Hand-over after the visit to the toy brand

The customer sells science kits under its own name and has them made under contract. It wants a solar-powered buildable robot kit for children of eight and up, who should see sunlight turn into movement. The kit makes eight models, a car among them. We start with the lead model, a small robot tank with a head and two arms. The other seven will reuse its powered unit and its joints.

What they need:

- 100,000 kits a year. The brand pays for and owns the tooling, so it wants few different pieces.
- US$5 at the factory gate for the tank's parts, panel and motor included.
- A child builds it by hand, takes it apart and builds the next model, with no tools, screws or liquid glue.
- No battery. The brand's own solar panel must be used: 32 x 41 x 2.5 mm, 4.7 g, 1.2 V at 100 mA in full sun, 120 mA when shorted. It has solder pads on its back.
- It moves forward by itself on a dry table or smooth paving, at least 250 mm a minute in full sun, and still moves at 60% of full sun. Straight ahead is enough, and shade may stop it.
- Built, it fits the display box: 100 mm wide, 110 mm long and 75 mm high, in any pose. It weighs no more than 60 g.
- The head turns at least 15 degrees each way. Head, arms and hands stay where the child puts them. The hands needn't grip or carry anything.
- EN 71 and ASTM F963, with the small-parts warning.

The buyer cares most that it moves the first time a child carries it outside. A kit that stands still in the sun comes back to the shop.

**Design reasoning**

**Lifting 50 g on a tenth of a watt**

The panel sets everything. It gives 1.2 V x 0.1 A = 0.12 W, and the motor turns perhaps half of that into shaft power. The robot may weigh 60 g, and I aim for 54 g.

The first question is how a tank moves on so little. A rubber track looks right, but it bends round its wheels all the time, and that loss comes straight out of the 0.12 W. It also needs tension and a set of rollers. I choose rigid track-shaped feet, each hung on two equal cranks. A foot stays level while it circles, lifts the body, carries it forward and sets it down.

The feet could work in turn, left then right. But each foot's mid-plane lies 37.8 mm from the centre line, so one foot alone can't balance the body, which would tip toward the other side. Both feet therefore move together, and while they swing the body stands on its belly. A lug 10 mm behind the front crank axis and a skid 24 mm wide, 14 mm further back, make a tripod there.

With a throw of 6.5 mm, the belly 13.5 mm below the crank axes and the soles 13.9 mm below the foot pivots, the body rises 6.5 + 13.9 - 13.5 = 6.9 mm. The feet return up to 6.1 mm above the table. One turn carries the robot about 13 mm.

Lifting everything but the feet takes 0.050 kg x 9.81 x 6.5 mm = 3.2 mN m. The crank and foot pins are overhung, and with their friction I estimate 4.9 mN m, or 6.1 if the plastics run rough.

An ordinary iron-cored toy motor is cheaper, but it wants more current to start under load than this panel has. I take a coreless one, 6 mm across and 15 mm long, which gives 0.055 mN m at 9,000 rpm and 90 mA. Its pinion of 8 teeth drives a crown gear of 32, then come two stages of 9 to 36 and one of 9 to 43: 4 x 4 x 4 x 4.78 = 306 to 1. The outer gears add 15/13. With the losses of teeth, axles and journals, some 8.4 mN m reaches the cranks. Leaving out one 4-to-1 stage would save a gear and an axle but leave about 2.5 mN m, less than the bare weight needs.

The cranks turn at 9,000 / 306 x 13/15 = 25.5 rpm, so the robot walks 25.5 x 13 = 330 mm a minute. Lifting draws 4.9 / 8.4 x 90 = 53 mA. At 60% sun the panel can push 0.6 x 120 = 72 mA, and that only when shorted. The rough case at 65 mA leaves less than a tenth of it, too little on a guessed friction.

**Four cranks in step**

Two cranks and a foot make a parallelogram, which can fold the wrong way when the cranks lie in line with the foot. So both cranks are driven. One pinion of 13 teeth sits midway between two cranks of 15, module 1, with 14 mm to each. Both counts are odd, so both cranks can stand at exactly the same angle on opposite sides of the pinion. The output shaft runs through the body with a flat on each end, and each pinion fits its flat one way only, which keeps left and right together. The crank discs overlap the pinion and trap it, so it needs no fastener. A dimple opposite each boss lets the child time the cranks.

The arms hang between the body and the feet. Outside the feet they would bring the width to about 107 mm, over the limit. The price is little room above the cranks: the shoulder swings only 12 degrees between its stops, and the arm then clears a turning crank by just over 0.3 mm.

**A gearbox that a child closes**

Two ABS shells with 1.4 mm walls meet on the centre line. Screws are ruled out, so five tongues locate the halves and three straps hook 0.5 mm deep behind catches; a fingernail can lift them. The three loose gears run on plain steel pins of 1 x 30 mm, ordered cut to length, since standard pins this thin are shorter. The pins slip into blind bosses and are trapped with 0.4 mm of end play, so the closed robot shows no thin steel end.

The crown gear pushes away from the motor pinion, so it runs between two thrust faces with 0.3 mm of float in all. Saddles in both shells hold the motor with 0.1 mm of play, and a sprung fork keeps its can from turning.

**Few pieces, many joints**

At 100,000 kits a year every plastic piece is injection moulded. The price and the tooling bill then argue for repeating pieces. One crank serves four places, one foot fits both sides because its faces are alike, one snap pin serves eight journals, and one friction pin serves both shoulders and the neck. Separate pins for cranks and feet would need another mould for no gain, so both hubs are 5.2 mm wide.

Gears, cranks and hands are acetal, which runs dry and springs back. Shells, feet, arms and tray are ABS, which is stiff and takes colour well. The snap pins are nylon, so that the acetal cranks don't run on their own kind. Cranks and feet turn on a 4.8 mm journal in a 5 mm hole. Posed joints have split pegs that a 4.6 mm hole squeezes by 0.1 mm a side.

The grille's barbs end inside the gearbox, where no finger reaches, so they have a ramp of about 47 degrees and let go at a pull. I estimate 8 to 15 N.

A toothed, spoked wheel rides flat on the sloping back. It meshes with nothing here. It is the car's wheel carried as a spare, and it weights the tail against hands that reach out in front of the lug.

**Leads, building and service**

The panel sits on adhesive foam above the tray. Panel and motor come soldered together by two 0.8 mm leads, with no plug to fit wrongly. The motor passes through an 8 x 8.4 mm window in the tray. A clip and two slots, each 1.4 mm wide, guide the pair, the turns between them take a pull, and a slack loop lets the head turn.

The child builds the head and lays it aside. Axles, output gear and compound gears go into the right shell, then motor and crown gear, and the left shell snaps on. Drive pinions, pins, cranks, feet and arms follow from each side, then backing, grille and wheel, and the head last. Taking apart runs backwards. The backing's pegs and the wheel's lip tie both shells together, so grille, backing and wheel come off before the shells part.

**Against the brief**

- Size: met, about 85 mm wide, 97 mm long with the hands straight out and 64 mm high with the head turned.
- Mass: not shown yet. 54 g of the 60 is my aim, and the pieces have to be summed from the model.
- Speed: 330 mm a minute worked out against 250, to be tested.
- 60% sun: 53 to 65 mA needed of 72, to be tested. Friction at the overhung pins is the doubt. It has to be measured, and if it comes near the rough case the gear ratio must rise, for which the speed leaves some room.
- Panel, no battery: met.
- No tools, screws or liquid glue: met in layout. Push and pull forces are to be tested with children. The foam sticks once, so panel and tray stay together.
- Head: met, 20 degrees each way. Holding a pose is to be tested, for arms and hands too.
- Eight models: only the tank is worked out. The gearbox and joints are meant for the rest.
- EN 71 and ASTM F963: to be tested. The small-parts warning still has to go on the box.
- Few different pieces: met in part. 21 moulded shapes make 37 pieces, but shells, arms and hands are still left and right pairs.
- US$5: not costed. Repeated pieces, snap joints, plain steel axles and a single motor serve it, but all parts must be priced before tooling is ordered.

Two weak spots remain. The crank pins are split and overhung, and a hand that presses the standing robot with more than an estimated 20 to 30 N will bend them. I thicken the prongs at their roots and keep the split, because a child can then push a foot on without tools. The bending stays open: the buyer must say what press the robot has to stand, and above 20 N the pins need a stronger section or a support at their free ends. The belly tripod is only 14 mm long, so balance with the hands straight out needs a test, once the model's centre of mass in that pose is worked out and lies between lug and skid.

design.py (build123d, millimetres) builds the pieces and their assembly, and ends with product, the parts list, where each made piece names the folder of its shop programs. Its other words: bodies: what moves as one, the first standing still; joins: how the copies of a body hold; joints: a tree, each at 0 in the pose drawn; holds_by: the pair that keeps a setting, or hand, or load; stops: copies that meet at the end of a range; loops: pins that close a linkage; couples: gears, screws, belts and cables; cables: drawn only; order: each copy with the way it comes from, and how far; show: about six seconds of the product at work; yearly: how many are made in a year; spec: the ratings, loads, sizes and flows of such a product; drives: what moves each axis; tools: tool points with their payload; balances: it walks, flies, swims or balances. Part 1 of 2:

FILE: design.py
"""Robot kit, built as the tank: one motor, four cranks and two rigid track-shaped feet."""
import math

from build123d import *


# Pieces that lie along the robot's side are drawn with X to the rear, Y up and Z across the robot.

# The kit's own system of pegs and holes
HOLE = 5
TIGHT, SNUG, ON_STEEL = 0.08, 0.015, 0.02  # interference of a split peg, of a solid one that a thumb pushes home, and of a gear on a steel shaft
PLAY, SLIP = 0.2, 0.04  # a journal, and a peg that only locates, is this much smaller than its hole
FLOAT = 0.15  # end float, each side
LEAD_IN = 0.3
DRAFT = 1
CORE_DRAFT = 0.6
LAND = 2.8  # the part of a deep ABS seat that stays straight, and grips
PEG_LENGTH, PEG_GRIP, PEG_SPRING = 5, 3.8, 0.06  # split, with a bead behind the grip
BEAD, BEAD_RAMP = 0.12, 0.3  # as deep as the groove that an acetal socket strips off its core pin
SOCKET_WALL, SOCKET_DEPTH = 1.2, 5.2
SOCKET_D = HOLE + 2 * SOCKET_WALL
COLLAR_D, COLLAR_LENGTH = 6.3, 2.8
HUB_WIDTH = 5.2  # cranks and feet, so that one snap pin serves both
BARB, BARB_LAND, HEAD_LENGTH, HEAD_ROUND, NOSE_ANGLE = 0.3, 0.3, 1.8, 0.4, 22
SPLIT, SPLIT_ROOT = 1.8, 1  # a journal's prongs are thickest at the root, where they carry the robot
RELEASE_RAMP, SHORT_HEAD = 0.4, 1.6  # barbs that no finger can reach let go by a ramp
WIDE_SPLIT, HAND_SPLIT, GRILLE_SPLIT = 2, 2.6, 2.7  # short prongs are thinner
GRIP_D, GRIP_LENGTH, GRIP_MOUTH, GRIP_SPRING = 4.6, 4.2, 5.4, 0.1  # hand-set joints: a stepped hole presses each prong in by GRIP_SPRING

# Cranks and drive pinions
PRESSURE_ANGLE = 20
OUTER_MODULE, CRANK_TEETH, DRIVE_TEETH = 1, 15, 13
OUTER_BACKLASH, OUTER_CREST = 0.12, 0.15
OUTER_ADDENDUM, OUTER_DEDENDUM = 1.15, 1.45  # long teeth keep a contact ratio of 1.2 with the bearings' play and 0.1 of moulding error
CRANK_PITCH = OUTER_MODULE * (CRANK_TEETH + DRIVE_TEETH)
THROW, CRANK_ANGLE = 6.5, -68
DISC_D, DISC_THICKNESS = 17.4, 1.3
CRANK_BOSS_D, CRANK_BOSS_LENGTH = 7.6, 6.6
CRANK_RECESS = 0.5  # the pin's head is sunk in the disc, and the hub stands out behind by as much
CRANK_GROOVE_D, CRANK_MARK_D, CRANK_EDGE = 10, 1.8, 0.3
GUSSET_AT, GUSSET_REACH, GUSSET_TOP, GUSSET_HEIGHT, GUSSET_THICKNESS = 4.2, 6.4, 2.8, 4.2, 1.2
DRIVE_WIDTH, DRIVE_GROOVE = 3.5, (5.4, 7.8)

# Feet, from the front pivot
FOOT_CENTRE, FOOT_LENGTH, FOOT_HEIGHT, FOOT_RADII = (14.8, -4.3), 55.5, 18, (3.6, 2.5)
WINDOW_CENTRE, WINDOW_LENGTH, WINDOW_HEIGHT, WINDOW_RADII = (15.8, -6.8), 43, 8.5, (2.6, 2)
FOOT_WALL, FOOT_BOSS_D, FOOT_VENT_D = 1.1, 7.6, 1.6
TREADS, TREAD_WIDTH, TREAD_HEIGHT, TREAD_INSET = 44, 2, 0.6, 0.3
FOOT_PADS, FOOT_PAD_D = [(-12, 0.8), (42, -9.4)], 2.4

# Gearbox shells, from the front crank axis
HALF_WIDTH, WALL, EDGE_RADIUS, INSIDE_RADIUS = 16.6, 1.4, 0.8, 0.4
NOSE_CENTRE, NOSE_RADIUS, BROW_ANGLE = (12.4, 7.1), 18.5, 123
CREST, TAIL, HEEL = (38.3, 29.7), (50.3, 14.2), (32, -5.3)
BROW_RADIUS, CORNER_RADIUS = 10, 2.2
RING_D, RING_HEIGHT = 7.6, 0.4
SHOULDER = (17.5, 18.7)
SECOND_SOCKET_DEPTH = 3  # behind the arm's rear boss
SPARE_HOLE, SPARE_HOLE_D, SPARE_RING_D = (36.3, 21.9), 4, 5.4
PANEL_LINES = [[(32, 22.6), (24, 20.8), (22.2, 13), (22, 9), (30, 5.5), (36, 6.5)], [(16.6, 14), (16.6, 10), (9, 8)],
               [(45.2, 18.4), (42, 15.6), (38.6, 13.8)], [(44, 11.2), (42.5, 9.8)]]
LINE_WIDTH, LINE_DEPTH = 0.8, 0.3
DIMPLES, DIMPLE_D = [(33.2, 19.2), (18.5, 13.8), (39.8, 12)], 1.1
LARGE_DIMPLE, LARGE_DIMPLE_D = (41.2, 8.6), 1.8
VENTS, VENT_FIRST, VENT_STEP, VENT_SIZE, VENT_ANGLE = 4, (40.3, 19.7), 1, (3, 0.5), 47
NOSE_SLOT_WIDTH, NOSE_SLOT_FROM, NOSE_SLOT_TO, NOSE_SLOT_REACH = 1.5, 13, 20, 8
LUG, LUG_D, LUG_WIDTH = (10, -11), 5, 2.6
SKID_AT, SKID_WIDTH, SKID_THICKNESS, SKID_HEIGHT = 24, 24, 1.8, 6.4  # with the lug, a tripod under the body while the feet swing
CHIN, CHIN_D, CHIN_LENGTH = (-0.5, -7), 4.4, 4
LATCH_PLACES = (25.5, 10, 13.5)  # along the top, the tail and the belly
LATCH_REACH, LATCH_CATCH, LATCH_PLAY, CATCH_WIDTH = 8, 0.5, 0.05, 3
STRAP_THICKNESS, STRAP_LEG, STRAP_ROOT, STRAP_BAR, STRAP_GAP = 1.2, 1.3, 2.5, 2, 0.1
TONGUE_PLACES, NOSE_TONGUES, TONGUE_DEPTH, TONGUE_REACH = (20, 19, 6), (168, 235), 2, 2.2  # along the same walls, and round the nose
NOTCH_PLACE, PINCH_WIDTH, PINCH_DEPTH = 31.5, 1.4, 2  # along the top; the pair of leads is pressed into slots this wide
NOSE_PEG_D, NOSE_PEG_PITCH, NOSE_PEG_LENGTH, NOSE_PEG_SHOULDER = 2.4, 16, 2, 0.1  # the shoulders stand out to meet the drafted nose

# Gear train
MODULE, BACKLASH = 0.4, 0.04
MOTOR_TEETH, CROWN_TEETH, PINION_TEETH, WHEEL_TEETH, OUTPUT_TEETH = 8, 32, 9, 36, 43
SHIFT, PINION_DEPTHS, WHEEL_DEPTHS = 0.4, (0.85, 1.6), (1.3, 1.05)  # addendum and dedendum: the contact ratio is 1.2 with the gears pushed apart by their play
OUTPUT_DEPTHS = (1.4, 1.05)  # its journals have more play
MOTOR_SHIFT, MOTOR_DEPTHS = 0.3, (0.85, 1.25)
STAGE_ANGLES, MOTOR_TILT = (149, 66, -14), 5  # from the output shaft to the second gear, on to the first, on to the crown; and on to the motor
WHEEL_WIDTH, PINION_WIDTH, STAGE_STEP, FIRST_WHEEL_Z = 1.6, 2.7, 2.4, -0.9
CROWN_TIP_Z, CROWN_ROOT_Z, CROWN_DISC, CROWN_PINION_Z = 1.35, 2.25, 1.1, -1.5
CROWN_TOOTH = [(6.1, 0.72, 0.38), (7.1, 1.2, 0.26)]  # radius, width at the root, width at the tip
GEAR_HUB_D, GEAR_HUB_LENGTH, CROWN_FLOAT = 2.6, 2.5, 0.1  # the hub lengthens the bore, so that the wheel runs true; the crown runs on its back; the rest of its end float lies at its hub
GATE_AT, GATE_DIMPLE_D, GATE_DIMPLE_DEPTH, GATES = 4.5, 2, 0.3, 3  # the scars of the gates lie below a gear's back
AXLE_D, AXLE_LENGTH, AXLE_PLAY, AXLE_GRIP = 1, 30, 0.1, 3  # steel pins that carry loose gears, and are trapped between the side walls
POST_D, POST_BORE, POST_FUNNEL = 3.4, 1.3, 0.6
JOURNAL_D, BEARING_D, KEY_D, KEY_FLAT = 3.2, 5.4, 3, 1
SHAFT_RIB, SHAFT_RIB_D, SHAFT_RIB_END, THRUST_BOSS = 1.2, 4.9, 4, 0.4
MOTOR_D, MOTOR_LENGTH, MOTOR_SHAFT_D, MOTOR_SHAFT_LENGTH, MOTOR_NOSE_D = 6, 15, 0.8, 4.5, 2.2
MOTOR_OFFSET, MOTOR_PINION_OFFSET, MOTOR_PINION_WIDTH = 9.1, 3.9, 3.7  # from the crown's axis
RIB, SADDLE_WIDTH, SADDLES, STOP_WIDTH, STOP_NOTCH_D = 1, 8.6, (3, 11), 6, 3.4
MOTOR_PLAY, MOTOR_FLOAT = 0.1, 0.2  # in the saddles, and to the stop at each end
CLIP_AT, CLIP_PRONG, CLIP_DEPTH, CLIP_REACH, CLIP_SPRING = 7, 1.2, 6, 2, 0.1
LEAD_FORK_AT, LEAD_FORK_REACH = 5.6, 7.6  # above the motor's axis
LEAD_D = 0.8

# Arms, from the shoulder
BLOCK_PITCH, BLOCK_ANGLE, BLOCK_D, BLOCK_WIDTH = 11.5, -8, 9.4, 4.4
ARM_BOSS_D, ARM_BOSS_LENGTH = 9, 6
WRIST, WRIST_D, WRIST_WIDTH, WRIST_Z = (-28, -2.2), 11.2, 6.7, 4.3
WRIST_GROOVE, WRIST_GROOVE_DEPTH = (6.9, 9), 3
LINK_HEIGHT, LINK_WIDTH, ARM_WALL = 4.8, 3.7, 1.2
SHOULDER_RANGE, WRIST_STOP = [-9, 3], 1  # within these stops, arm and hand clear the turning cranks
STOP_PEG_ROOT_D, STOP_PEG_ENTRY = 4.6, 2  # on the rear boss; it swings across the shell's second socket
WRIST_LUG_SIZE, WRIST_LUG_FROM, WRIST_LUG_REACH = (1.6, 3), 3, 5.5  # the hand's stem meets it
LUG_BRIDGE, LUG_BRIDGE_ANGLE = 2.4, -54  # carries the lug across the ring's groove

# Hands, from the wrist
HAND_ANGLE, HAND_DROP = -8, 8
HAND_BOSS_D, HAND_BOSS_WIDTH, HAND_COLLAR_D, HAND_COLLAR = 5.2, 3.2, 6.7, 0.6
STEM_WIDTH, STEM_THICKNESS, STEM_GROOVE = 3.6, 2.8, 1.4
BARREL_D, BARREL_BACK, BARREL_FRONT, HEEL_RADIUS = 6.2, 2.2, -6, 1.4
HAND_NECK_D, HAND_NECK_FRONT = 4.4, -11
TIP_D, TIP_POINT, TIP_SHOULDER, TIP_FRONT = 5.8, 1.2, -16.5, -20
HAND_CORE, HAND_CORE_DEPTH = 1.7, 1
TIP_CORE_AT, TIP_CORE_LENGTH = -14.6, 4.8

# Grille and backing
GRILLE_Z = 5.7  # above the crank axes
BACKING_SIZE, BACKING_DEPTH, BACKING_CORNER, BACKING_BEVEL, BACKING_WALL = (27.4, 17.4), 3, (2.8, 1.2), 0.6, 1.2
BUMP_AT, BUMP_D = (12.2, -4.2), 4.4
GRILLE_SIZE, GRILLE_RIM, GRILLE_FACE, GRILLE_DEPTH = (21.2, 18.2), 1.3, (16.8, 13.8), 2.6
GROOVES, GROOVE_PITCH, GROOVE_SIZE, GROOVE_DEPTH = 4, 3.1, (1.4, 9.2), 0.4
GRILLE_PEG_D, GRILLE_PEG_PITCH, GRILLE_PEG_LENGTH = 2.4, 11, 2
GRILLE_BLEND = 3
GRILLE_HOLLOW, GRILLE_LATCH, PRONG_FOOT = 1, 5.55, (1.45, 4.6)  # its split peg goes through the backing and snaps behind the nose, and a pull frees it for the next model

# Head, from the middle of the tray's rim
HEAD_AT, HEAD_TILT, HEAD_TURN = (10.4, 37.1), 6, -5
TRAY_SIZE, TRAY_EDGE, TRAY_ARCH, TRAY_RIM, TRAY_DEPTH = (35.6, 45), 2.5, 1.5, 1.4, 1.5
NECK_LENGTH, NECK_SWING = 7.5, 20
NECK_RIB, NECK_RIB_REACH, NECK_STOP, NECK_STOP_AT, NECK_STOP_LENGTH, NECK_STOP_RISE = 1.3, 12.5, 4, 9.4, 5.4, 5.8
EYE_PITCH, EYE_DROP = 18.4, 4.1
EYE_D, EYE_LENGTH, EYE_BORE, EYE_BEVEL, EYE_NECK_D, EYE_NECK = 11, 4, 4.7, 0.6, 6.8, 1.5
EYE_STEP, EYE_STEP_LENGTH = 0.2, 1.5
EYE_GROOVE_D, EYE_GROOVE_DEPTH = 8.7, 2.6
EYE_PEG_LENGTH, EYE_LUG_D = 3.4, 6.4
EYE_PEG_CORE, EYE_PEG_CORE_AT, EYE_PEG_CORE_TOP = (1.4, 2), 1.2, 1  # a slot in each peg's underside
EYE_RIBS, EYE_RIB, EYE_PLAY, EYE_TIGHT = 3, 0.8, 0.1, 0.04  # only these narrow ribs in its bore grip the peg, so that a thumb seats it
LEAD_WINDOW, LEAD_WINDOW_SIZE = (-12, 16.5), (8, 8.4)  # the motor passes through it
LEAD_CLIP_AT, LEAD_CLIP_SIZE = 5, (1.4, 5, 1.8)  # two ribs pinch the leads on their way to the window
PAD_SIZE, PAD_RADIUS = (14, 26, 3), 1
PANEL_SIZE, PANEL_BOARD, PANEL_THICKNESS, PANEL_BORDER = (32, 41), 1, 2.5, 2.8
CELL_SIZE, CELL_GAP, CELL_DEPTH = (12.8, 35), 0.4, 0.2
FINGERS, FINGER_PITCH, FINGER_WIDTH, BUSBAR = 6, 2, 0.2, 0.7
SOLDER_PADS, SOLDER_PAD_D = [(-13.8, -8), (-10.2, -8)], 3

# Rear wheel
BACK_FROM_CREST, BACK_BOSS = 14, 2.4  # its socket in the sloping back
REAR_TEETH, REAR_WHEEL_WIDTH, REAR_TOOTH_DEPTH = 33, 7, 0.8
SPOKES, SPOKE, WHEEL_RIM_D, WHEEL_BOSS_D = 6, 1.6, 28, 14.4  # as on the car's wheels
WHEEL_HUB_D, WHEEL_HUB_BORE = 11, 8.4
WHEEL_STEP_D, WHEEL_STEP = SOCKET_D + 0.1, 1.2  # the hub traps this lip, which rings the half bosses of both shells


def polar(radius, angle, centre=(0, 0)):
    return centre[0] + radius * math.cos(math.radians(angle)), centre[1] + radius * math.sin(math.radians(angle))


def bearing(a, b):
    return math.degrees(math.atan2(b[1] - a[1], b[0] - a[0]))


# Places worked out from the sizes
FLOOR_Z = HALF_WIDTH - WALL
SEAT_Z = HALF_WIDTH + RING_HEIGHT
JOURNAL_LENGTH = HUB_WIDTH + 2 * FLOAT
CRANK_Z = SEAT_Z + COLLAR_LENGTH + FLOAT + CRANK_RECESS
FOOT_PIN_Z = CRANK_Z + HUB_WIDTH + CRANK_BOSS_LENGTH
FOOT_Z = FOOT_PIN_Z + COLLAR_LENGTH + JOURNAL_LENGTH / 2
ARM_Z = SEAT_Z + COLLAR_LENGTH
HAND_Z = ARM_Z + WRIST_Z - HAND_COLLAR - HAND_BOSS_WIDTH / 2
SHAFT_SHOULDER = SEAT_Z + FLOAT
SHAFT_END = CRANK_Z + DRIVE_WIDTH
CRANK_AXES = [(0, 0), (CRANK_PITCH, 0)]
FOOT_PIVOTS = [polar(THROW, CRANK_ANGLE, axis) for axis in CRANK_AXES]
AXLE_HEIGHT = FOOT_HEIGHT / 2 + TREAD_HEIGHT - FOOT_CENTRE[1] - FOOT_PIVOTS[0][1]
WRIST_AXIS = (SHOULDER[0] + WRIST[0], SHOULDER[1] + WRIST[1])
OUTPUT_AXIS = (CRANK_PITCH / 2, 0)
SECOND_AXIS = polar(MODULE * (PINION_TEETH + OUTPUT_TEETH) / 2, STAGE_ANGLES[0], OUTPUT_AXIS)
FIRST_AXIS = polar(MODULE * (PINION_TEETH + WHEEL_TEETH) / 2, STAGE_ANGLES[1], SECOND_AXIS)
CROWN_AXIS = polar(MODULE * (PINION_TEETH + WHEEL_TEETH) / 2, STAGE_ANGLES[2], FIRST_AXIS)
SECOND_WHEEL_Z = FIRST_WHEEL_Z - STAGE_STEP
OUTPUT_WHEEL_Z = SECOND_WHEEL_Z - STAGE_STEP
CROWN_BACK_Z = CROWN_ROOT_Z + CROWN_DISC
GEAR_SEATS = [  # axis, right and left thrust face, and the way to what drives the gear
    (FIRST_AXIS, FIRST_WHEEL_Z - PINION_WIDTH - GEAR_HUB_LENGTH - FLOAT, FIRST_WHEEL_Z + WHEEL_WIDTH + FLOAT, STAGE_ANGLES[2]),
    (SECOND_AXIS, SECOND_WHEEL_Z - PINION_WIDTH - GEAR_HUB_LENGTH - FLOAT, SECOND_WHEEL_Z + WHEEL_WIDTH + FLOAT, STAGE_ANGLES[1]),
    (CROWN_AXIS, CROWN_PINION_Z - GEAR_HUB_LENGTH - 2 * FLOAT + CROWN_FLOAT, CROWN_BACK_Z + CROWN_FLOAT, MOTOR_TILT)]
OUTPUT_SEATS = (OUTPUT_WHEEL_Z - THRUST_BOSS - FLOAT, SHAFT_RIB_END + FLOAT)
MOTOR_FRONT = polar(MOTOR_OFFSET, MOTOR_TILT, CROWN_AXIS)
MOTOR_PINION_Z = MOTOR_OFFSET - MOTOR_PINION_OFFSET - MOTOR_PINION_WIDTH
CRADLE = Pos(*MOTOR_FRONT) * Rot(0, 0, MOTOR_TILT)
SECOND_SOCKET = polar(BLOCK_PITCH, BLOCK_ANGLE + sum(SHOULDER_RANGE) / 2, SHOULDER)
STOP_PEG_D = HOLE - 2 * math.dist(SECOND_SOCKET, polar(BLOCK_PITCH, BLOCK_ANGLE + SHOULDER_RANGE[0], SHOULDER))
BROW = polar(NOSE_RADIUS, BROW_ANGLE, NOSE_CENTRE)
KEEL = polar(NOSE_RADIUS, bearing(NOSE_CENTRE, HEEL) - math.degrees(math.acos(NOSE_RADIUS / math.dist(NOSE_CENTRE, HEEL))), NOSE_CENTRE)
NOSE_TIP = (NOSE_CENTRE[0] - NOSE_RADIUS, NOSE_CENTRE[1])
NECK_ANGLE = 90 + HEAD_TILT
NECK_SEAT = polar(-NECK_LENGTH - COLLAR_LENGTH, NECK_ANGLE, HEAD_AT)
NECK_STOP_TOP = (NECK_SEAT[0] + NECK_STOP_AT, NECK_SEAT[1] + NECK_STOP_RISE)
BACK_ANGLE = bearing(CREST, TAIL) + 90
BACK_SEAT = polar(BACK_BOSS, BACK_ANGLE, polar(BACK_FROM_CREST, BACK_ANGLE - 90, CREST))
WALLS = [Pos(*start) * Rot(0, 0, bearing(start, end)) for start, end in ((BROW, CREST), (TAIL, HEEL), (HEEL, KEEL))]  # top, tail and belly: X along each, Y outward
LATCHES = [wall * Pos(x, 0) for wall, x in zip(WALLS, LATCH_PLACES)]
TONGUES = [wall * Pos(x, 0) for wall, x in zip(WALLS, TONGUE_PLACES)] + [Pos(*polar(NOSE_RADIUS, angle, NOSE_CENTRE)) * Rot(0, 0, angle - 90) for angle in NOSE_TONGUES]
LEAD_NOTCH = WALLS[0] * Pos(NOTCH_PLACE, 0)
UP = (Align.CENTER, Align.CENTER, Align.MIN)
DOWN = (Align.CENTER, Align.CENTER, Align.MAX)


def seam_plane(point, angle):
    """A plane through a point of the seam, whose normal lies in the seam at that angle."""
    return Plane(origin=(*point, 0), x_dir=(0, 0, 1), z_dir=(*polar(1, angle), 0))


def gear_sketch(module, teeth, backlash, shift=0, addendum=1, dedendum=1.25, crest=0):
    """Involute teeth, the first on +X; crest rounds off that much of each tip."""
    pressure, pitch = math.radians(PRESSURE_ANGLE), module * teeth / 2
    base, tip, root = pitch * math.cos(pressure), pitch + module * (addendum + shift), pitch - module * (dedendum - shift)
    start, end = max(base, root), tip - crest

    def flank(radius, angle, side):
        roll = math.acos(min(1, base / radius))
        half = (math.pi / 2 + 2 * shift * math.tan(pressure) - backlash / module) / teeth + math.tan(pressure) - pressure - math.tan(roll) + roll
        return polar(radius, angle + side * math.degrees(half))

    with BuildSketch(mode=Mode.PRIVATE) as gear:
        with BuildLine():
            step = 360 / teeth
            for angle in (k * step for k in range(teeth)):
                for side in (-1, 1):
                    if start > root:
                        Line(flank(root, angle, side), flank(start, angle, side))
                    ThreePointArc(flank(start, angle, side), flank((start + end) / 2, angle, side), flank(end, angle, side))
                ThreePointArc(flank(end, angle, -1), polar(tip, angle), flank(end, angle, 1))
                ThreePointArc(flank(root, angle, 1), polar(root, angle + step / 2), flank(root, angle + step, -1))
        make_face()
    return gear.sketch


def pinion_sketch():
    return gear_sketch(MODULE, PINION_TEETH, BACKLASH, SHIFT, *PINION_DEPTHS)


def wheel_sketch(teeth, depths):
    return gear_sketch(MODULE, teeth, BACKLASH, -SHIFT, *depths)


def outer_gear_sketch(teeth):
    return gear_sketch(OUTER_MODULE, teeth, OUTER_BACKLASH, 0, OUTER_ADDENDUM, OUTER_DEDENDUM, OUTER_CREST)


def flatted_sketch(diameter, flat):
    """A circle with one flat, that far from the centre on +X."""
    with BuildSketch(mode=Mode.PRIVATE) as flatted:
        Circle(diameter / 2)
        split(bisect_by=Plane.YZ.offset(flat), keep=Keep.BOTTOM)
    return flatted.sketch


def turned(profile):
    """A solid of revolution about Z, from (radius, z) points."""
    with BuildPart(mode=Mode.PRIVATE) as solid:
        with BuildSketch(Plane.XZ):
            Polygon(*profile, align=None)
        revolve(axis=Axis.Z)
    return solid.part


def rise(length):
    return length * math.tan(math.radians(CORE_DRAFT))


def peg(diameter, length):
    """Stands on z = 0, with a lead-in at its tip."""
    r = diameter / 2
    return turned([(0, 0), (r, 0), (r, length - LEAD_IN), (r - LEAD_IN, length), (0, length)])


def socket(diameter, depth, lead_in=LEAD_IN, drafted=False):
    """The room of a hole that goes down from z = 0, with a lead-in at its mouth."""
    r = diameter / 2
    bore = [(r, LAND - depth), (r + rise(depth - LAND), -lead_in)] if drafted else [(r, -lead_in)]
    return turned([(0, -depth), (r, -depth), *bore, (r + lead_in, 0), (0, 0)])


def split_peg(diameter, length, head, gap, barb=BARB, ramp=0, spring=0, root_gap=None):
    """Stands on z = 0: two prongs with barbs on +X and -X. Each barb is the peg's own circle moved out, so that its corners bend the prong no further than its middle.
    spring: how far each prong swells toward its barb, to rub in the hole."""
    r, tip, root_gap = diameter / 2, length + head, root_gap or gap
    crest = length + ramp + BARB_LAND
    back = [(r - barb - spring, length / 4), (r - barb + spring, length)] if spring else [(r - 2 * barb, length - ramp / 2)] if ramp else []
    nose = r - (tip - HEAD_ROUND - crest) * math.tan(math.radians(NOSE_ANGLE))
    outline = [*back, (r, length + ramp), (r, crest), (nose, tip - HEAD_ROUND), (nose - HEAD_ROUND, tip)]
    with BuildPart(mode=Mode.PRIVATE) as prongs:
        Cylinder(r, length, align=UP)
        with GridLocations(2 * barb, 0, 2, 1):
            add(turned([(0, outline[0][1]), *outline, (0, tip)]))
        with BuildSketch(Plane.XZ):
            with BuildLine():
                bend = 0.1 + root_gap / 2
                Polyline((-root_gap / 2, bend), (-gap / 2, tip), (gap / 2, tip), (root_gap / 2, bend))
                ThreePointArc((root_gap / 2, bend), (0, 0.1), (-root_gap / 2, bend))
            make_face()
        extrude(amount=diameter, both=True, mode=Mode.SUBTRACT)
    return prongs.part


def beaded_peg():
    return split_peg(HOLE + TIGHT, PEG_GRIP, PEG_LENGTH - PEG_GRIP, WIDE_SPLIT, PEG_SPRING + BEAD, BEAD_RAMP, PEG_SPRING)


def beaded_socket(depth, grooved=False):
    """The room of the hole that goes down from z = 0 and takes a beaded peg: it stays wide behind the grip, or is only grooved there."""
    r, crest = HOLE / 2, PEG_GRIP + BEAD_RAMP
    behind = [(r + BEAD, -crest - BARB_LAND - 0.1), (r, -SOCKET_DEPTH), (r, -depth)] if grooved else [(r + BARB, -crest - BEAD_RAMP), (r + BARB, -depth)]
    return turned([(0, 0), (r + LEAD_IN, 0), (r + rise(PEG_GRIP - LAND), -LEAD_IN), (r, LAND - PEG_GRIP), (r, -PEG_GRIP), (r + BEAD, -crest), *behind, (0, -depth)])


def friction_peg(gap):
    return split_peg(GRIP_D, GRIP_LENGTH, SHORT_HEAD, gap, BARB, RELEASE_RAMP, GRIP_SPRING)


def friction_eye(length):
    """The room of the stepped hole that goes up from z = 0 and takes a friction peg."""
    bore, mouth = GRIP_D / 2, GRIP_MOUTH / 2
    return turned([(0, 0), (bore + LEAD_IN, 0), (bore + rise(GRIP_LENGTH - LAND), LEAD_IN), (bore, GRIP_LENGTH - LAND), (bore, GRIP_LENGTH),
                   (mouth, GRIP_LENGTH), (mouth + rise(length - GRIP_LENGTH), length), (0, length)])


def body_sketch():
    """The gearbox from the side: round nose, belly, undercut tail, sloping back and rising top."""
    with BuildSketch(mode=Mode.PRIVATE) as body:
        with BuildLine():
            ThreePointArc(BROW, NOSE_TIP, KEEL)
            Polyline(KEEL, HEEL, TAIL, CREST, BROW)
        make_face()
        for corner, radius in ((BROW, BROW_RADIUS), (HEEL, BROW_RADIUS), (TAIL, CORNER_RADIUS), (CREST, CORNER_RADIUS)):
            fillet(body.vertices().sort_by_distance((*corner, 0))[0], radius)
    return body.sketch


def axle_post(end):
    """A short boss on the side wall, with a funnel for the axle; from it half a tube rises to the gear's thrust face. It is open toward +X, where the next wheel passes."""
    grip, bore, seat = (AXLE_D + SLIP) / 2, POST_BORE / 2, FLOOR_Z - AXLE_GRIP
    funnel = turned([(0, seat), (grip, seat), (grip + POST_FUNNEL, seat - POST_FUNNEL), (0, seat - POST_FUNNEL)])
    with BuildPart(mode=Mode.PRIVATE) as post:
        add(turned([(bore + rise(seat - end), end), (POST_D / 2, end), (POST_D / 2 + rise(FLOOR_Z - end), FLOOR_Z), (grip, FLOOR_Z), (grip, seat), (bore, seat - LEAD_IN)]))
        with BuildSketch(Plane.XY.offset(seat - POST_FUNNEL)):
            Rectangle(POST_D, 2 * POST_D, align=(Align.MIN, Align.CENTER))
        extrude(amount=end - seat, taper=-CORE_DRAFT, mode=Mode.SUBTRACT)
        add(split(funnel, Plane.YZ, mode=Mode.PRIVATE), mode=Mode.SUBTRACT)
    return post.part


def motor_cradle(left):
    """X along the motor from its front face: two saddles and a stop at each end, tied by a spine. The right half also has a sprung fork that grips the can, and a slot that pinches the leads."""
    stop, spine = RIB / 2 + MOTOR_FLOAT, MOTOR_D / 2 + 1
    with BuildPart(mode=Mode.PRIVATE) as cradle:
        with BuildSketch():
            with Locations(*[(x, 0) for x in SADDLES]):
                Rectangle(RIB, SADDLE_WIDTH)
            with Locations((-stop, 0), (MOTOR_LENGTH + stop, 0)):
                Rectangle(RIB, STOP_WIDTH)
            if not left:
                with Locations((SADDLES[1], 0)):
                    Rectangle(RIB, LEAD_FORK_REACH, align=(Align.CENTER, Align.MIN))
        extrude(amount=FLOOR_Z, taper=-CORE_DRAFT)
        for x, side in ((-stop, -1), (MOTOR_LENGTH + stop, 0)):  # lead-ins
            chamfer(cradle.edges().group_by(Axis.Z)[0].filter_by(Axis.Y).filter_by_position(Axis.X, x - RIB, x + RIB).sort_by(Axis.X)[side], LEAD_IN)
        with Locations(seam_plane((0, 0), 0)):
            Cylinder((MOTOR_D + MOTOR_PLAY) / 2, MOTOR_LENGTH, align=UP, mode=Mode.SUBTRACT)
            with Locations((0, 0, MOTOR_LENGTH / 2)):
                Cylinder(STOP_NOTCH_D / 2, MOTOR_LENGTH + 4 * stop, mode=Mode.SUBTRACT)
        if not left:
            jaw = MOTOR_D / 2 - CLIP_SPRING
            with BuildSketch(Plane.XY.offset(-CLIP_REACH)):
                with Locations((CLIP_AT, 0)):
                    Rectangle(RIB, 2 * (jaw + CLIP_PRONG))
            extrude(amount=FLOOR_Z + CLIP_REACH, taper=-CORE_DRAFT)
            with BuildSketch(Plane.YZ.offset(CLIP_AT)):
                half = [(jaw + LEAD_IN, -CLIP_REACH), (jaw, -CLIP_REACH / 2), (jaw, CLIP_REACH / 2), (jaw - rise(CLIP_DEPTH), CLIP_DEPTH)]
                Polygon(*half, *[(-y, z) for y, z in reversed(half)], align=None)
            extrude(amount=RIB, both=True, mode=Mode.SUBTRACT)
            with Locations((SADDLES[1], LEAD_FORK_AT)):
                Box(2 * RIB, PINCH_WIDTH, PINCH_DEPTH, align=UP, mode=Mode.SUBTRACT)
        with BuildSketch(Plane.XY.offset(spine)):
            with Locations((MOTOR_LENGTH / 2, 0)):
                Rectangle(MOTOR_LENGTH + 2 * stop, RIB)
        extrude(amount=FLOOR_Z - spine, taper=-CORE_DRAFT)
    return cradle.part


def latch_window():
    """The room between a strap's legs, open toward the side of its own shell."""
    with BuildPart(mode=Mode.PRIVATE) as window:
        with BuildSketch(Plane.XY.offset(-LATCH_REACH)):
            with Locations((0, STRAP_THICKNESS / 2 + STRAP_GAP)):
                Rectangle(CATCH_WIDTH + PLAY, STRAP_THICKNESS + 2 * WALL)
        extrude(amount=LATCH_REACH + 2 * STRAP_ROOT, taper=-CORE_DRAFT)
    return window.part


def latch_strap():
    """On the outside of the right shell, with Y outward: two legs reach across the seam, and their bar drops behind the catch."""
    width, tip = CATCH_WIDTH + PLAY + 2 * STRAP_LEG, LATCH_REACH + STRAP_BAR
    with BuildPart(mode=Mode.PRIVATE) as strap:
        with BuildSketch():
            with Locations((0, STRAP_GAP + STRAP_THICKNESS)):
                Rectangle(width, STRAP_GAP + STRAP_THICKNESS + WALL / 2, align=(Align.CENTER, Align.MAX))
        extrude(amount=STRAP_ROOT, taper=DRAFT)
        with BuildSketch():
            with Locations((0, STRAP_GAP + STRAP_THICKNESS)):
                Rectangle(width, STRAP_THICKNESS, align=(Align.CENTER, Align.MAX))
        extrude(amount=-tip, taper=CORE_DRAFT)
        with BuildSketch(Plane.YZ):  # the lead-in
            Polygon((0, 0.8 * STRAP_BAR - tip), (0, -tip), (LATCH_CATCH + LEAD_IN + STRAP_GAP / 2, -tip), align=None)
        extrude(amount=width, both=True, mode=Mode.SUBTRACT)
        add(latch_window(), mode=Mode.SUBTRACT)
    return strap.part


def latch_catch():
    """A low rib on the outside of the left shell, from the seam to the strap's bar."""
    with BuildPart(mode=Mode.PRIVATE) as catch:
        with BuildSketch():
            with Locations((0, STRAP_GAP + LATCH_CATCH + 2 * rise(LATCH_REACH))):
                Rectangle(CATCH_WIDTH, WALL, align=(Align.CENTER, Align.MAX))
        extrude(amount=LATCH_REACH - LATCH_PLAY, taper=CORE_DRAFT)
    return catch.part


def tongue():
    """A rib inside the right shell's wall, with Y outward. It stands past the seam and pilots the left shell."""
    with BuildPart(mode=Mode.PRIVATE) as rib:
        with BuildSketch():
            with Locations((0, -WALL - TONGUE_DEPTH)):
                Rectangle(RIB, TONGUE_DEPTH + WALL / 2, align=(Align.CENTER, Align.MIN))
        extrude(amount=FLOOR_Z, taper=-CORE_DRAFT)
        with BuildSketch():
            with Locations((0, -WALL - TONGUE_DEPTH)):
                Rectangle(RIB, TONGUE_DEPTH - SLIP, align=(Align.CENTER, Align.MIN))
        extrude(amount=-TONGUE_REACH, taper=DRAFT)
        chamfer(rib.edges().group_by(Axis.Z)[0].sort_by(Axis.Y)[-1], 2 * LEAD_IN)
    return rib.part


def shell_half(left):
    """One half of the gearbox, with its seam on z = 0 and its side toward +Z."""
    outline = body_sketch()
    with BuildPart() as shell:
        extrude(outline, HALF_WIDTH, taper=DRAFT)
        fillet(shell.edges().group_by(Axis.Z)[-1], EDGE_RADIUS)

        # On the seam: half bosses for the neck and the rear wheel, the neck's stop, the chin, and the lug and skid that it lands on
        for seat, angle in ((NECK_SEAT, NECK_ANGLE), (BACK_SEAT, BACK_ANGLE)):
            with Locations(seam_plane(seat, angle)):
                Cylinder(SOCKET_D / 2, SOCKET_DEPTH, align=DOWN)
        with BuildSketch():  # the post between the tray's ribs
            with Locations(NECK_STOP_TOP):
                Rectangle(NECK_STOP_LENGTH, NECK_STOP_RISE + 2 * WALL, align=(Align.CENTER, Align.MAX))
        extrude(amount=NECK_STOP / 2)
        with Locations(seam_plane((CHIN[0] + CHIN_LENGTH, CHIN[1]), 180)):
            add(peg(CHIN_D, CHIN_LENGTH))
        with BuildSketch():
            with Locations((LUG[0], LUG[1] + LUG_D / 2)):
                SlotCenterToCenter(LUG_D, LUG_D, rotation=90)
        extrude(amount=LUG_WIDTH / 2, taper=5)
        with BuildSketch():
            with Locations((SKID_AT, LUG[1] - LUG_D / 2 + SKID_HEIGHT)):
                SlotOverall(2 * SKID_HEIGHT, SKID_THICKNESS, rotation=90)
        extrude(amount=SKID_WIDTH / 2, taper=CORE_DRAFT)
        split(bisect_by=Plane.XY)

        with BuildPart(mode=Mode.SUBTRACT) as room:
            with BuildSketch():
                add(outline)
                offset(amount=-WALL)
            extrude(amount=FLOOR_Z, taper=DRAFT)
            fillet(room.edges().group_by(Axis.Z)[-1], INSIDE_RADIUS)
        with Locations((NECK_STOP_TOP[0], NECK_STOP_TOP[1] - SOCKET_WALL)):  # the post is cored from the seam
            Box(NECK_STOP_LENGTH - 2 * SOCKET_WALL, NECK_STOP_RISE - 2 * SOCKET_WALL, NECK_STOP - 2 * SOCKET_WALL, align=(Align.CENTER, Align.MAX, Align.CENTER), mode=Mode.SUBTRACT)

        # Motor cradle, and the posts of the gear axles, whose ends are the thrust faces
        with Locations(CRADLE):
            add(motor_cradle(left))
        for axis, right_face, left_face, toward in GEAR_SEATS:
            with Locations(Pos(*axis) * Rot(0, 0, toward)):
                add(axle_post(left_face if left else -right_face))

        # Sockets for the crank pins and the shoulder pin, and two blind ones
        with BuildSketch(Plane.XY.offset(SEAT_Z)):
            with Locations(*CRANK_AXES, SHOULDER, OUTPUT_AXIS):
                Circle(RING_D / 2)
            with Locations(SPARE_HOLE):
                Circle(SPARE_RING_D / 2)
        extrude(amount=-RING_HEIGHT - EDGE_RADIUS, taper=-3)
        with BuildSketch(Plane.XY.offset(FLOOR_Z)):
            with Locations(*CRANK_AXES, SHOULDER):
                Circle(SOCKET_D / 2)
        extrude(amount=SEAT_Z - PEG_GRIP - BEAD_RAMP - FLOOR_Z, taper=DRAFT)
        with BuildSketch(Plane.XY.offset(FLOOR_Z)):
            with Locations(SPARE_HOLE):
                Circle(SPARE_HOLE_D / 2 + SOCKET_WALL)
        extrude(amount=SEAT_Z - SOCKET_DEPTH - SOCKET_WALL - FLOOR_Z, taper=DRAFT)
        with BuildSketch(Plane.XY.offset(FLOOR_Z)):
            with Locations(SECOND_SOCKET):
                Circle(SOCKET_D / 2)
        extrude(amount=WALL - SECOND_SOCKET_DEPTH - SOCKET_WALL, taper=DRAFT)
        with Locations(Plane.XY.offset(SEAT_Z)):
            with Locations(*CRANK_AXES, SHOULDER):
                add(beaded_socket(SOCKET_DEPTH), mode=Mode.SUBTRACT)
            with Locations(SPARE_HOLE):
                add(socket(SPARE_HOLE_D, SOCKET_DEPTH, 0.1, drafted=True), mode=Mode.SUBTRACT)
        with Locations((*SECOND_SOCKET, HALF_WIDTH)):
            add(socket(HOLE, SECOND_SOCKET_DEPTH), mode=Mode.SUBTRACT)

        # The output shaft's bearing: a tube that ends at the gear's shoulder, and keeps the shaft upright in the open half
        end = OUTPUT_SEATS[1] if left else -OUTPUT_SEATS[0]
        with BuildSketch(Plane.XY.offset(end)):
            with Locations(OUTPUT_AXIS):
                Circle(BEARING_D / 2)
        extrude(amount=FLOOR_Z - end, taper=-CORE_DRAFT)
        with Locations(Pos(*OUTPUT_AXIS, end) * Rot(180, 0, 0)):
            add(socket(JOURNAL_D + PLAY, SEAT_Z - end, 0.2, drafted=True), mode=Mode.SUBTRACT)

        # Five tongues locate the halves and three latches hold them shut; the right half has the notch for the leads
        with Locations(*LATCHES):
            add(latch_catch() if left else latch_strap())
        if not left:
            with Locations(*TONGUES):
                add(tongue())
            with Locations(LEAD_NOTCH):
                Box(PINCH_WIDTH, 3 * WALL, PINCH_DEPTH, align=UP, mode=Mode.SUBTRACT)

        # Openings along the seam for the neck, the wheel hub and the grille, and the hole for the backing's peg
        for seat, angle in ((NECK_SEAT, NECK_ANGLE), (BACK_SEAT, BACK_ANGLE)):
            with Locations(seam_plane(seat, angle)):
                add(beaded_socket(SOCKET_DEPTH), mode=Mode.SUBTRACT)
        with Locations(seam_plane((NOSE_TIP[0], GRILLE_Z), 180)):
            add(socket(HOLE, 2 * WALL, 0.25), mode=Mode.SUBTRACT)
            with Locations((0, 0, GRILLE_HOLLOW + BACKING_DEPTH + LATCH_PLAY - GRILLE_LATCH)):  # a flat seat for the barbs, inside the curved nose
                Box(HOLE + 2 * BARB + 2 * PLAY, HOLE + PLAY, WALL, align=DOWN, mode=Mode.SUBTRACT)
        with Locations((NOSE_TIP[0], NOSE_SLOT_FROM)):
            Box(NOSE_SLOT_REACH, NOSE_SLOT_TO - NOSE_SLOT_FROM, NOSE_SLOT_WIDTH, align=(Align.MIN, Align.MIN, Align.CENTER), mode=Mode.SUBTRACT)
        with Locations(seam_plane(NOSE_TIP, 180)):
            with Locations((NOSE_PEG_PITCH / 2, 0)):
                add(socket(NOSE_PEG_D, NOSE_PEG_LENGTH + 0.3), mode=Mode.SUBTRACT)

        # Panel lines, rivet dimples and mock vents on the side
        with BuildSketch(Plane.XY.offset(HALF_WIDTH)):
            for line in PANEL_LINES:
                with BuildLine():
                    FilletPolyline(*line, radius=1.5) if len(line) > 2 else Line(*line)
                    offset(amount=LINE_WIDTH / 2)
                make_face()
            with Locations(*DIMPLES):
                Circle(DIMPLE_D / 2)
            with Locations(LARGE_DIMPLE):
                Circle(LARGE_DIMPLE_D / 2)
            with Locations(*[polar(k * VENT_STEP, VENT_ANGLE - 90, VENT_FIRST) for k in range(VENTS)]):
                SlotOverall(*VENT_SIZE, rotation=VENT_ANGLE)
        extrude(amount=-LINE_DEPTH, mode=Mode.SUBTRACT)
    return shell.part


def make_left_shell():
    return shell_half(True)


def make_right_shell():
    with BuildPart() as shell:
        add(mirror(shell_half(False), Plane.XY, mode=Mode.PRIVATE))
    return shell.part


def make_motor_can():
    with BuildPart() as can:
        Cylinder(MOTOR_D / 2, MOTOR_LENGTH, align=DOWN)
        fillet(can.edges().group_by(Axis.Z)[-1], 0.4)
        Cylinder(MOTOR_NOSE_D / 2, 0.5, align=UP)
        with Locations((0, 0, -MOTOR_LENGTH)):
            Cylinder(MOTOR_D / 2 - 0.5, 0.8, mode=Mode.SUBTRACT)  # the rear cap lies inside the rolled rim
        with Locations((0, 0, 0.5)):
            Hole(MOTOR_SHAFT_D / 2 + 0.03, MOTOR_LENGTH - 1.5)
    return can.part


def make_motor_shaft():
    with BuildPart() as shaft:
        with Locations((0, 0, MOTOR_SHAFT_LENGTH)):
            Cylinder(MOTOR_SHAFT_D / 2, MOTOR_SHAFT_LENGTH + MOTOR_LENGTH - 3, align=DOWN)
        chamfer(shaft.edges().group_by(Axis.Z)[-1], 0.1)
    return shaft.part


def make_motor_pinion():
    """Its bore is blind: pressed home on the shaft, it stands across the crown's teeth."""
    with BuildPart() as pinion:
        extrude(gear_sketch(MODULE, MOTOR_TEETH, BACKLASH, MOTOR_SHIFT, *MOTOR_DEPTHS), -MOTOR_PINION_WIDTH)
        add(socket(MOTOR_SHAFT_D - ON_STEEL, MOTOR_SHAFT_LENGTH - MOTOR_PINION_Z, 0.15), mode=Mode.SUBTRACT)
    return pinion.part


def loose_gear_rooms(back, hub_end):
    """The bore of a gear that runs on an axle, and the dimples for the gates in its back."""
    with BuildPart(mode=Mode.PRIVATE) as rooms:
        with Locations(Pos(0, 0, hub_end) * Rot(180, 0, 0)):
            add(socket(AXLE_D + AXLE_PLAY, back - hub_end, 0.1))
        with Locations((0, 0, back)):
            with PolarLocations(GATE_AT, GATES):
                Cylinder(GATE_DIMPLE_D / 2, GATE_DIMPLE_DEPTH, align=DOWN)
    return rooms.part


def make_crown_gear():
    """Drawn from the motor's axis, which its face teeth look down on."""
    with BuildPart() as crown:
        for radius, root, tip in CROWN_TOOTH:
            with BuildSketch(Plane.YZ.offset(radius)):
                Polygon((-root / 2, CROWN_ROOT_Z), (-tip / 2, CROWN_TIP_Z), (tip / 2, CROWN_TIP_Z), (root / 2, CROWN_ROOT_Z), align=None)
        tooth = loft(ruled=True, mode=Mode.PRIVATE)
        with Locations((0, 0, CROWN_ROOT_Z)):
            Cylinder(CROWN_TOOTH[-1][0] + 0.1, CROWN_DISC, align=UP)
        with PolarLocations(0, CROWN_TEETH):
            add(tooth)
        extrude(Plane.XY.offset(CROWN_PINION_Z) * pinion_sketch(), CROWN_ROOT_Z - CROWN_PINION_Z)
        with Locations((0, 0, CROWN_PINION_Z)):
            Cylinder(GEAR_HUB_D / 2, GEAR_HUB_LENGTH, align=DOWN)
        add(loose_gear_rooms(CROWN_BACK_Z, CROWN_PINION_Z - GEAR_HUB_LENGTH), mode=Mode.SUBTRACT)
    return crown.part


def make_compound_gear():
    with BuildPart() as gear:
        extrude(wheel_sketch(WHEEL_TEETH, WHEEL_DEPTHS), WHEEL_WIDTH)
        extrude(pinion_sketch(), -PINION_WIDTH)
        with Locations((0, 0, -PINION_WIDTH)):
            Cylinder(GEAR_HUB_D / 2, GEAR_HUB_LENGTH, align=DOWN)
        add(loose_gear_rooms(WHEEL_WIDTH, -PINION_WIDTH - GEAR_HUB_LENGTH), mode=Mode.SUBTRACT)
    return gear.part


def make_axle():
    with BuildPart() as axle:
        Cylinder(AXLE_D / 2, AXLE_LENGTH, align=UP)
        chamfer(axle.edges().filter_by(GeomType.CIRCLE), AXLE_D / 10)
    return axle.part


def make_output_gear():
    """The last wheel, in one piece with the shaft that drives both sides. A boss on the right and four ribs on the left are its thrust shoulders."""
    end, back = JOURNAL_D / 2 - rise(LAND), OUTPUT_WHEEL_Z + WHEEL_WIDTH
    with BuildPart() as gear:
        extrude(Plane.XY.offset(OUTPUT_WHEEL_Z) * wheel_sketch(OUTPUT_TEETH, OUTPUT_DEPTHS), WHEEL_WIDTH)
        add(turned([(0, -SHAFT_SHOULDER), (end, -SHAFT_SHOULDER), (end + rise(SHAFT_SHOULDER + OUTPUT_WHEEL_Z), OUTPUT_WHEEL_Z),
                    (end + rise(SHAFT_SHOULDER - back), back), (end, SHAFT_SHOULDER), (0, SHAFT_SHOULDER)]))
        with Locations((0, 0, OUTPUT_WHEEL_Z)):
            Cylinder(SHAFT_RIB_D / 2, THRUST_BOSS, align=DOWN)
        with BuildSketch(Plane.XY.offset(back)):
            with PolarLocations(0, 2, 0, 180):
                Rectangle(2 * SHAFT_RIB_D, SHAFT_RIB)
            Circle(SHAFT_RIB_D / 2, mode=Mode.INTERSECT)
        extrude(amount=SHAFT_RIB_END - back, taper=CORE_DRAFT)
        for side in (1, -1):
            extrude(Plane.XY.offset(side * SHAFT_SHOULDER) * flatted_sketch(KEY_D, KEY_FLAT), side * (SHAFT_END - SHAFT_SHOULDER))
        chamfer(gear.edges().group_by(Axis.Z)[0] + gear.edges().group_by(Axis.Z)[-1], 1.5 * LEAD_IN)
    return gear.part


def make_drive_pinion():
    """One flat, under a tooth: it goes on one way only, so that both sides of the robot keep in step."""
    with BuildPart() as pinion:
        extrude(outer_gear_sketch(DRIVE_TEETH), DRIVE_WIDTH)
        with BuildSketch():
            Circle(COLLAR_D / 2)
        extrude(amount=SHAFT_SHOULDER - CRANK_Z, taper=DRAFT)
        with BuildSketch(Plane.XY.offset(DRIVE_WIDTH)):
            Circle(DRIVE_GROOVE[1] / 2)
            Circle(DRIVE_GROOVE[0] / 2, mode=Mode.SUBTRACT)
        extrude(amount=WALL - DRIVE_WIDTH, mode=Mode.SUBTRACT)  # cored between hub and rim
        extrude(flatted_sketch(KEY_D + SLIP, KEY_FLAT + SLIP / 2), HALF_WIDTH, both=True, mode=Mode.SUBTRACT)
    return pinion.part

def make_crank():
    """Teeth on the inside, then a disc that carries the offset boss on +X between two gussets."""
    toothed = HUB_WIDTH - DISC_THICKNESS
    with BuildPart() as crank:
        extrude(outer_gear_sketch(CRANK_TEETH), toothed)
        with BuildSketch():
            Circle(CRANK_GROOVE_D / 2)
            Circle(SOCKET_D / 2, mode=Mode.SUBTRACT)
        extrude(amount=toothed, mode=Mode.SUBTRACT)
        with Locations((0, 0, toothed)):
            Cylinder(DISC_D / 2, DISC_THICKNESS, align=UP)
        fillet(crank.edges().group_by(Axis.Z)[-1], CRANK_EDGE)
        with BuildSketch(Plane.XY.offset(toothed)):
            with Locations((THROW, 0)):
                Circle(CRANK_BOSS_D / 2)
        extrude(amount=DISC_THICKNESS + CRANK_BOSS_LENGTH, taper=CORE_DRAFT)
        fillet(crank.edges().group_by(Axis.Z)[-1], CRANK_EDGE)
        with BuildSketch(Plane.YZ.offset(GUSSET_AT)):
            Polygon((-GUSSET_REACH, HUB_WIDTH), (GUSSET_REACH, HUB_WIDTH), (GUSSET_TOP, HUB_WIDTH + GUSSET_HEIGHT), (-GUSSET_TOP, HUB_WIDTH + GUSSET_HEIGHT), align=None)
        extrude(amount=GUSSET_THICKNESS)
        Cylinder(SOCKET_D / 2, CRANK_RECESS, align=DOWN)
        with BuildSketch(Plane.XY.offset(HUB_WIDTH - CRANK_RECESS)):
            Circle(HOLE / 2 + BARB + PLAY)
        extrude(amount=CRANK_RECESS + CRANK_BOSS_LENGTH, taper=-CORE_DRAFT, mode=Mode.SUBTRACT)  # room for the pin's head
        with Locations((THROW, 0, HUB_WIDTH + CRANK_BOSS_LENGTH)):
            add(beaded_socket(CRANK_BOSS_LENGTH, grooved=True), mode=Mode.SUBTRACT)
        with Locations(Pos(0, 0, -CRANK_RECESS) * Rot(180, 0, 0)):
            add(socket(HOLE, HUB_WIDTH), mode=Mode.SUBTRACT)
        with Locations((-THROW, 0, HUB_WIDTH)):
            Hole(CRANK_MARK_D / 2, LINE_DEPTH)  # opposite the boss, to time the cranks by
    return crank.part


def collared_pin(prongs):
    """A sprung, beaded peg below z = 0, then the collar, then the prongs."""
    with BuildPart() as pin:
        Cylinder(COLLAR_D / 2, COLLAR_LENGTH, align=UP)
        with Locations((0, 0, COLLAR_LENGTH)):
            add(prongs)
        with Locations(Rot(180, 0, 0)):
            add(beaded_peg())
    return pin.part


def make_snap_pin():
    return collared_pin(split_peg(HOLE - PLAY, JOURNAL_LENGTH, HEAD_LENGTH, SPLIT, BARB + PLAY / 2, root_gap=SPLIT_ROOT))


def make_friction_pin():
    return collared_pin(friction_peg(WIDE_SPLIT))


def track_sketch(centre, length, height, radii, inset=0):
    """A parallelogram that leans forward by 45 degrees, with its sharp and its blunt corners rounded."""
    x, y = centre
    corners = [(x - (length + height) / 2, y + height / 2), (x - (length - height) / 2, y - height / 2),
               (x + (length + height) / 2, y - height / 2), (x + (length - height) / 2, y + height / 2)]
    with BuildSketch(mode=Mode.PRIVATE) as track:
        Polygon(*corners, align=None)
        for corner, radius in zip(corners, radii * 2):
            fillet(track.vertices().sort_by_distance((*corner, 0))[0], radius)
        if inset:
            offset(amount=-inset)
    return track.sketch


def make_foot():
    """Alike on both faces, so that one piece serves left and right."""
    frame, window = (FOOT_CENTRE, FOOT_LENGTH, FOOT_HEIGHT, FOOT_RADII), (WINDOW_CENTRE, WINDOW_LENGTH, WINDOW_HEIGHT, WINDOW_RADII)
    outline = track_sketch(*frame)
    rim = outline.wire()
    with BuildPart() as foot:
        extrude(outline, HUB_WIDTH / 2)
        with BuildSketch():
            with Locations(*[Pos(rim @ (k / TREADS)) * Rot(0, 0, bearing((0, 0), tuple(rim % (k / TREADS)))) for k in range(TREADS)]):
                RectangleRounded(TREAD_WIDTH, 2 * TREAD_HEIGHT, 0.5)
        extrude(amount=HUB_WIDTH / 2 - TREAD_INSET)
        with BuildSketch(Plane.XY.offset(FOOT_WALL / 2)):
            add(track_sketch(*frame, FOOT_WALL))
            add(track_sketch(*window), mode=Mode.SUBTRACT)
            with Locations(*CRANK_AXES):
                Circle(FOOT_BOSS_D / 2, mode=Mode.SUBTRACT)
                Rectangle(FOOT_BOSS_D * 0.7, FOOT_BOSS_D, mode=Mode.SUBTRACT)
        extrude(amount=HUB_WIDTH, mode=Mode.SUBTRACT)
        with Locations(*FOOT_PADS):
            Cylinder(FOOT_PAD_D / 2, FOOT_WALL / 2 + 0.3, align=UP)
        extrude(track_sketch(*window, FOOT_WALL), HUB_WIDTH, taper=-DRAFT, mode=Mode.SUBTRACT)
        with Locations(*[(*axis, HUB_WIDTH / 2) for axis in CRANK_AXES]):
            add(socket(HOLE, HUB_WIDTH, 0.1), mode=Mode.SUBTRACT)
        with Locations((CRANK_PITCH / 2, 0)):
            Cylinder(FOOT_VENT_D / 2, HUB_WIDTH, mode=Mode.SUBTRACT)
        mirror(about=Plane.XY)
    return foot.part


def arm_pockets():
    """The channel in the link, and the pocket between the two shoulder bosses."""
    with BuildSketch(mode=Mode.PRIVATE) as pockets:
        with Locations((WRIST[0] / 2 + 0.5, WRIST[1])):
            Rectangle(-WRIST[0] - WRIST_D, LINK_HEIGHT - 2 * ARM_WALL)
        with Locations(polar(BLOCK_PITCH / 2, BLOCK_ANGLE)):
            Rectangle(BLOCK_PITCH - ARM_BOSS_D - 0.4, BLOCK_D - 2 * ARM_WALL, rotation=BLOCK_ANGLE)
    return pockets.sketch


def make_left_arm():
    """Two-hole shoulder block, channel link and wrist ring; z = 0 bears on the shoulder pin's collar."""
    holes, parting = [(0, 0), polar(BLOCK_PITCH, BLOCK_ANGLE)], Plane.XY.offset(ARM_BOSS_LENGTH)
    stop = Pos(*WRIST) * Rot(0, 0, HAND_ANGLE + WRIST_STOP)
    with BuildPart() as arm:
        with BuildSketch(parting):
            with Locations(polar(BLOCK_PITCH / 2, BLOCK_ANGLE)):
                SlotCenterToCenter(BLOCK_PITCH, BLOCK_D, rotation=BLOCK_ANGLE)
        extrude(amount=BLOCK_WIDTH, taper=DRAFT)
        fillet(arm.edges().group_by(Axis.Z)[-1], 0.5)
        with BuildSketch(parting):
            with Locations(*holes):
                Circle(ARM_BOSS_D / 2)
        extrude(amount=-ARM_BOSS_LENGTH, taper=DRAFT)
        fillet(arm.edges().group_by(Axis.Z)[0], 0.4)

        with BuildPart() as ring:
            for amount in (WRIST_Z - ARM_BOSS_LENGTH, WRIST_Z + WRIST_WIDTH - ARM_BOSS_LENGTH):
                with BuildSketch(parting):
                    with Locations(WRIST):
                        Circle(WRIST_D / 2)
                extrude(amount=amount, taper=DRAFT)
            fillet(ring.edges().group_by(Axis.Z)[-1], 0.9)
            fillet(ring.edges().group_by(Axis.Z)[0], 0.6)

        with BuildSketch(parting):
            with Locations(WRIST):
                Rectangle(-WRIST[0], LINK_HEIGHT, align=(Align.MIN, Align.CENTER))
        extrude(amount=LINK_WIDTH, taper=DRAFT)
        extrude(parting * arm_pockets(), LINK_WIDTH - ARM_WALL, taper=DRAFT, mode=Mode.SUBTRACT)
        with BuildSketch(Plane.XY.offset(WRIST_Z)):
            with Locations(stop):
                Circle(WRIST_GROOVE[1] / 2)
                Circle(WRIST_GROOVE[0] / 2, mode=Mode.SUBTRACT)
                Rectangle(WRIST_D, LUG_BRIDGE, rotation=LUG_BRIDGE_ANGLE, align=(Align.MIN, Align.CENTER), mode=Mode.SUBTRACT)
        extrude(amount=WRIST_GROOVE_DEPTH, mode=Mode.SUBTRACT)
        with BuildSketch(Plane.XY.offset(WRIST_Z - WRIST_LUG_SIZE[1])):  # the wrist's stop
            with Locations(stop * Pos(STEM_WIDTH / 2, -WRIST_LUG_FROM)):
                Rectangle(WRIST_LUG_SIZE[0], WRIST_D, align=(Align.MIN, Align.MAX))
            with Locations(WRIST):
                Circle(WRIST_LUG_REACH, mode=Mode.INTERSECT)
        extrude(amount=WRIST_LUG_SIZE[1] + ARM_WALL)
        with Locations(holes[0], (*WRIST, WRIST_Z)):
            add(friction_eye(ARM_BOSS_LENGTH + BLOCK_WIDTH), mode=Mode.SUBTRACT)

        # The rear hole is blind, and its floor carries the shoulder's stop peg
        r, mouth, tip = STOP_PEG_D / 2, GRIP_MOUTH / 2, HALF_WIDTH - ARM_Z - STOP_PEG_ENTRY
        with Locations(holes[1]):
            add(turned([(0, 0), (0, tip), (r - LEAD_IN, tip), (r, tip + LEAD_IN), (r, tip + STOP_PEG_ENTRY), (STOP_PEG_ROOT_D / 2, 0)]))
            add(turned([(0, -ARM_WALL), (ARM_WALL / 2, -ARM_WALL), (ARM_WALL, ARM_WALL), (mouth, ARM_WALL + mouth / 2),
                        (mouth + rise(ARM_BOSS_LENGTH + BLOCK_WIDTH), ARM_BOSS_LENGTH + BLOCK_WIDTH), (0, ARM_BOSS_LENGTH + BLOCK_WIDTH)]), mode=Mode.SUBTRACT)
    return arm.part


def make_right_arm():
    with BuildPart() as arm:
        add(mirror(make_left_arm(), Plane.XY, mode=Mode.PRIVATE))
    return arm.part


def make_left_hand():
    """Peg, boss, stem and the bullet-tipped barrel, which is slotted from the peg's side as far as its tip."""
    top = HAND_BOSS_WIDTH / 2
    with BuildPart() as hand:
        with BuildSketch(Plane(origin=(0, -HAND_DROP, 0))) as barrel:
            with BuildLine():
                Polyline((TIP_FRONT, TIP_POINT / 2), (TIP_FRONT, 0), (BARREL_BACK, 0), (BARREL_BACK, BARREL_D / 2), (BARREL_FRONT, BARREL_D / 2), (BARREL_FRONT, HAND_NECK_D / 2),
                         (HAND_NECK_FRONT, HAND_NECK_D / 2), (HAND_NECK_FRONT, TIP_D / 2), (TIP_SHOULDER, TIP_D / 2))
                TangentArc((TIP_SHOULDER, TIP_D / 2), (TIP_FRONT, TIP_POINT / 2), tangent=(-1, 0))
            make_face()
            for x, y, radius in ((BARREL_BACK, BARREL_D / 2, HEEL_RADIUS), (BARREL_FRONT, BARREL_D / 2, 0.4), (HAND_NECK_FRONT, TIP_D / 2, 0.4)):
                fillet(barrel.vertices().sort_by_distance((x, y, 0))[0], radius)
        revolve(axis=Axis((0, -HAND_DROP, 0), (1, 0, 0)))
        with BuildPart() as stem:
            with Locations((0, -HAND_DROP / 2, top)):
                Box(STEM_WIDTH, HAND_DROP, STEM_THICKNESS, align=DOWN)
            fillet(stem.edges().filter_by(Axis.Y).group_by(Axis.Z)[0], 0.8)
        with BuildPart() as boss:
            Cylinder(HAND_BOSS_D / 2, HAND_BOSS_WIDTH)
            fillet(boss.edges().group_by(Axis.Z)[0], 0.3)
        with Locations((0, 0, top)):
            Cylinder(HAND_COLLAR_D / 2, HAND_COLLAR, align=UP)
        with Locations((0, 0, top + HAND_COLLAR)):
            add(friction_peg(HAND_SPLIT))
        with BuildSketch(Plane.XY.offset(-HAND_CORE_DEPTH)):
            with Locations(((BARREL_BACK + HAND_NECK_FRONT) / 2, -HAND_DROP)):
                RectangleRounded(BARREL_BACK - HAND_NECK_FRONT - 2 * ARM_WALL, HAND_CORE, 0.5)
        extrude(amount=BARREL_D, taper=-DRAFT, mode=Mode.SUBTRACT)
        with BuildSketch(Plane.XZ.offset(HAND_DROP - HAND_CORE_DEPTH)):  # the tip is cored from below
            with Locations((TIP_CORE_AT, 0)):
                RectangleRounded(TIP_CORE_LENGTH, HAND_CORE, 0.5)
        extrude(amount=BARREL_D, taper=-DRAFT, mode=Mode.SUBTRACT)
        with BuildSketch():  # the stem is a channel
            with Locations((0, -HAND_COLLAR_D / 2 - PLAY)):
                Rectangle(STEM_GROOVE, HAND_DROP - HAND_COLLAR_D / 2 - PLAY, align=(Align.CENTER, Align.MAX))
        extrude(amount=BARREL_D, taper=-DRAFT, mode=Mode.SUBTRACT)
        with BuildSketch(Plane.XY.offset(ARM_WALL - top)):  # the boss is cored between the prongs
            Circle(HAND_CORE / 2)
        extrude(amount=BARREL_D, taper=-DRAFT, mode=Mode.SUBTRACT)
    return hand.part


def make_right_hand():
    with BuildPart() as hand:
        add(mirror(make_left_hand(), Plane.XY, mode=Mode.PRIVATE))
    return hand.part


def backing_sketch():
    (width, height), (across, down) = BACKING_SIZE, BACKING_CORNER
    half = [(width / 2 - across / 4, -height / 2), (width / 2, down - height / 2), (width / 2, height / 2 - down), (width / 2 - across, height / 2)]
    with BuildSketch(mode=Mode.PRIVATE) as outline:
        Polygon(*half, *[(-x, y) for x, y in reversed(half)], align=None)
    return outline.sketch
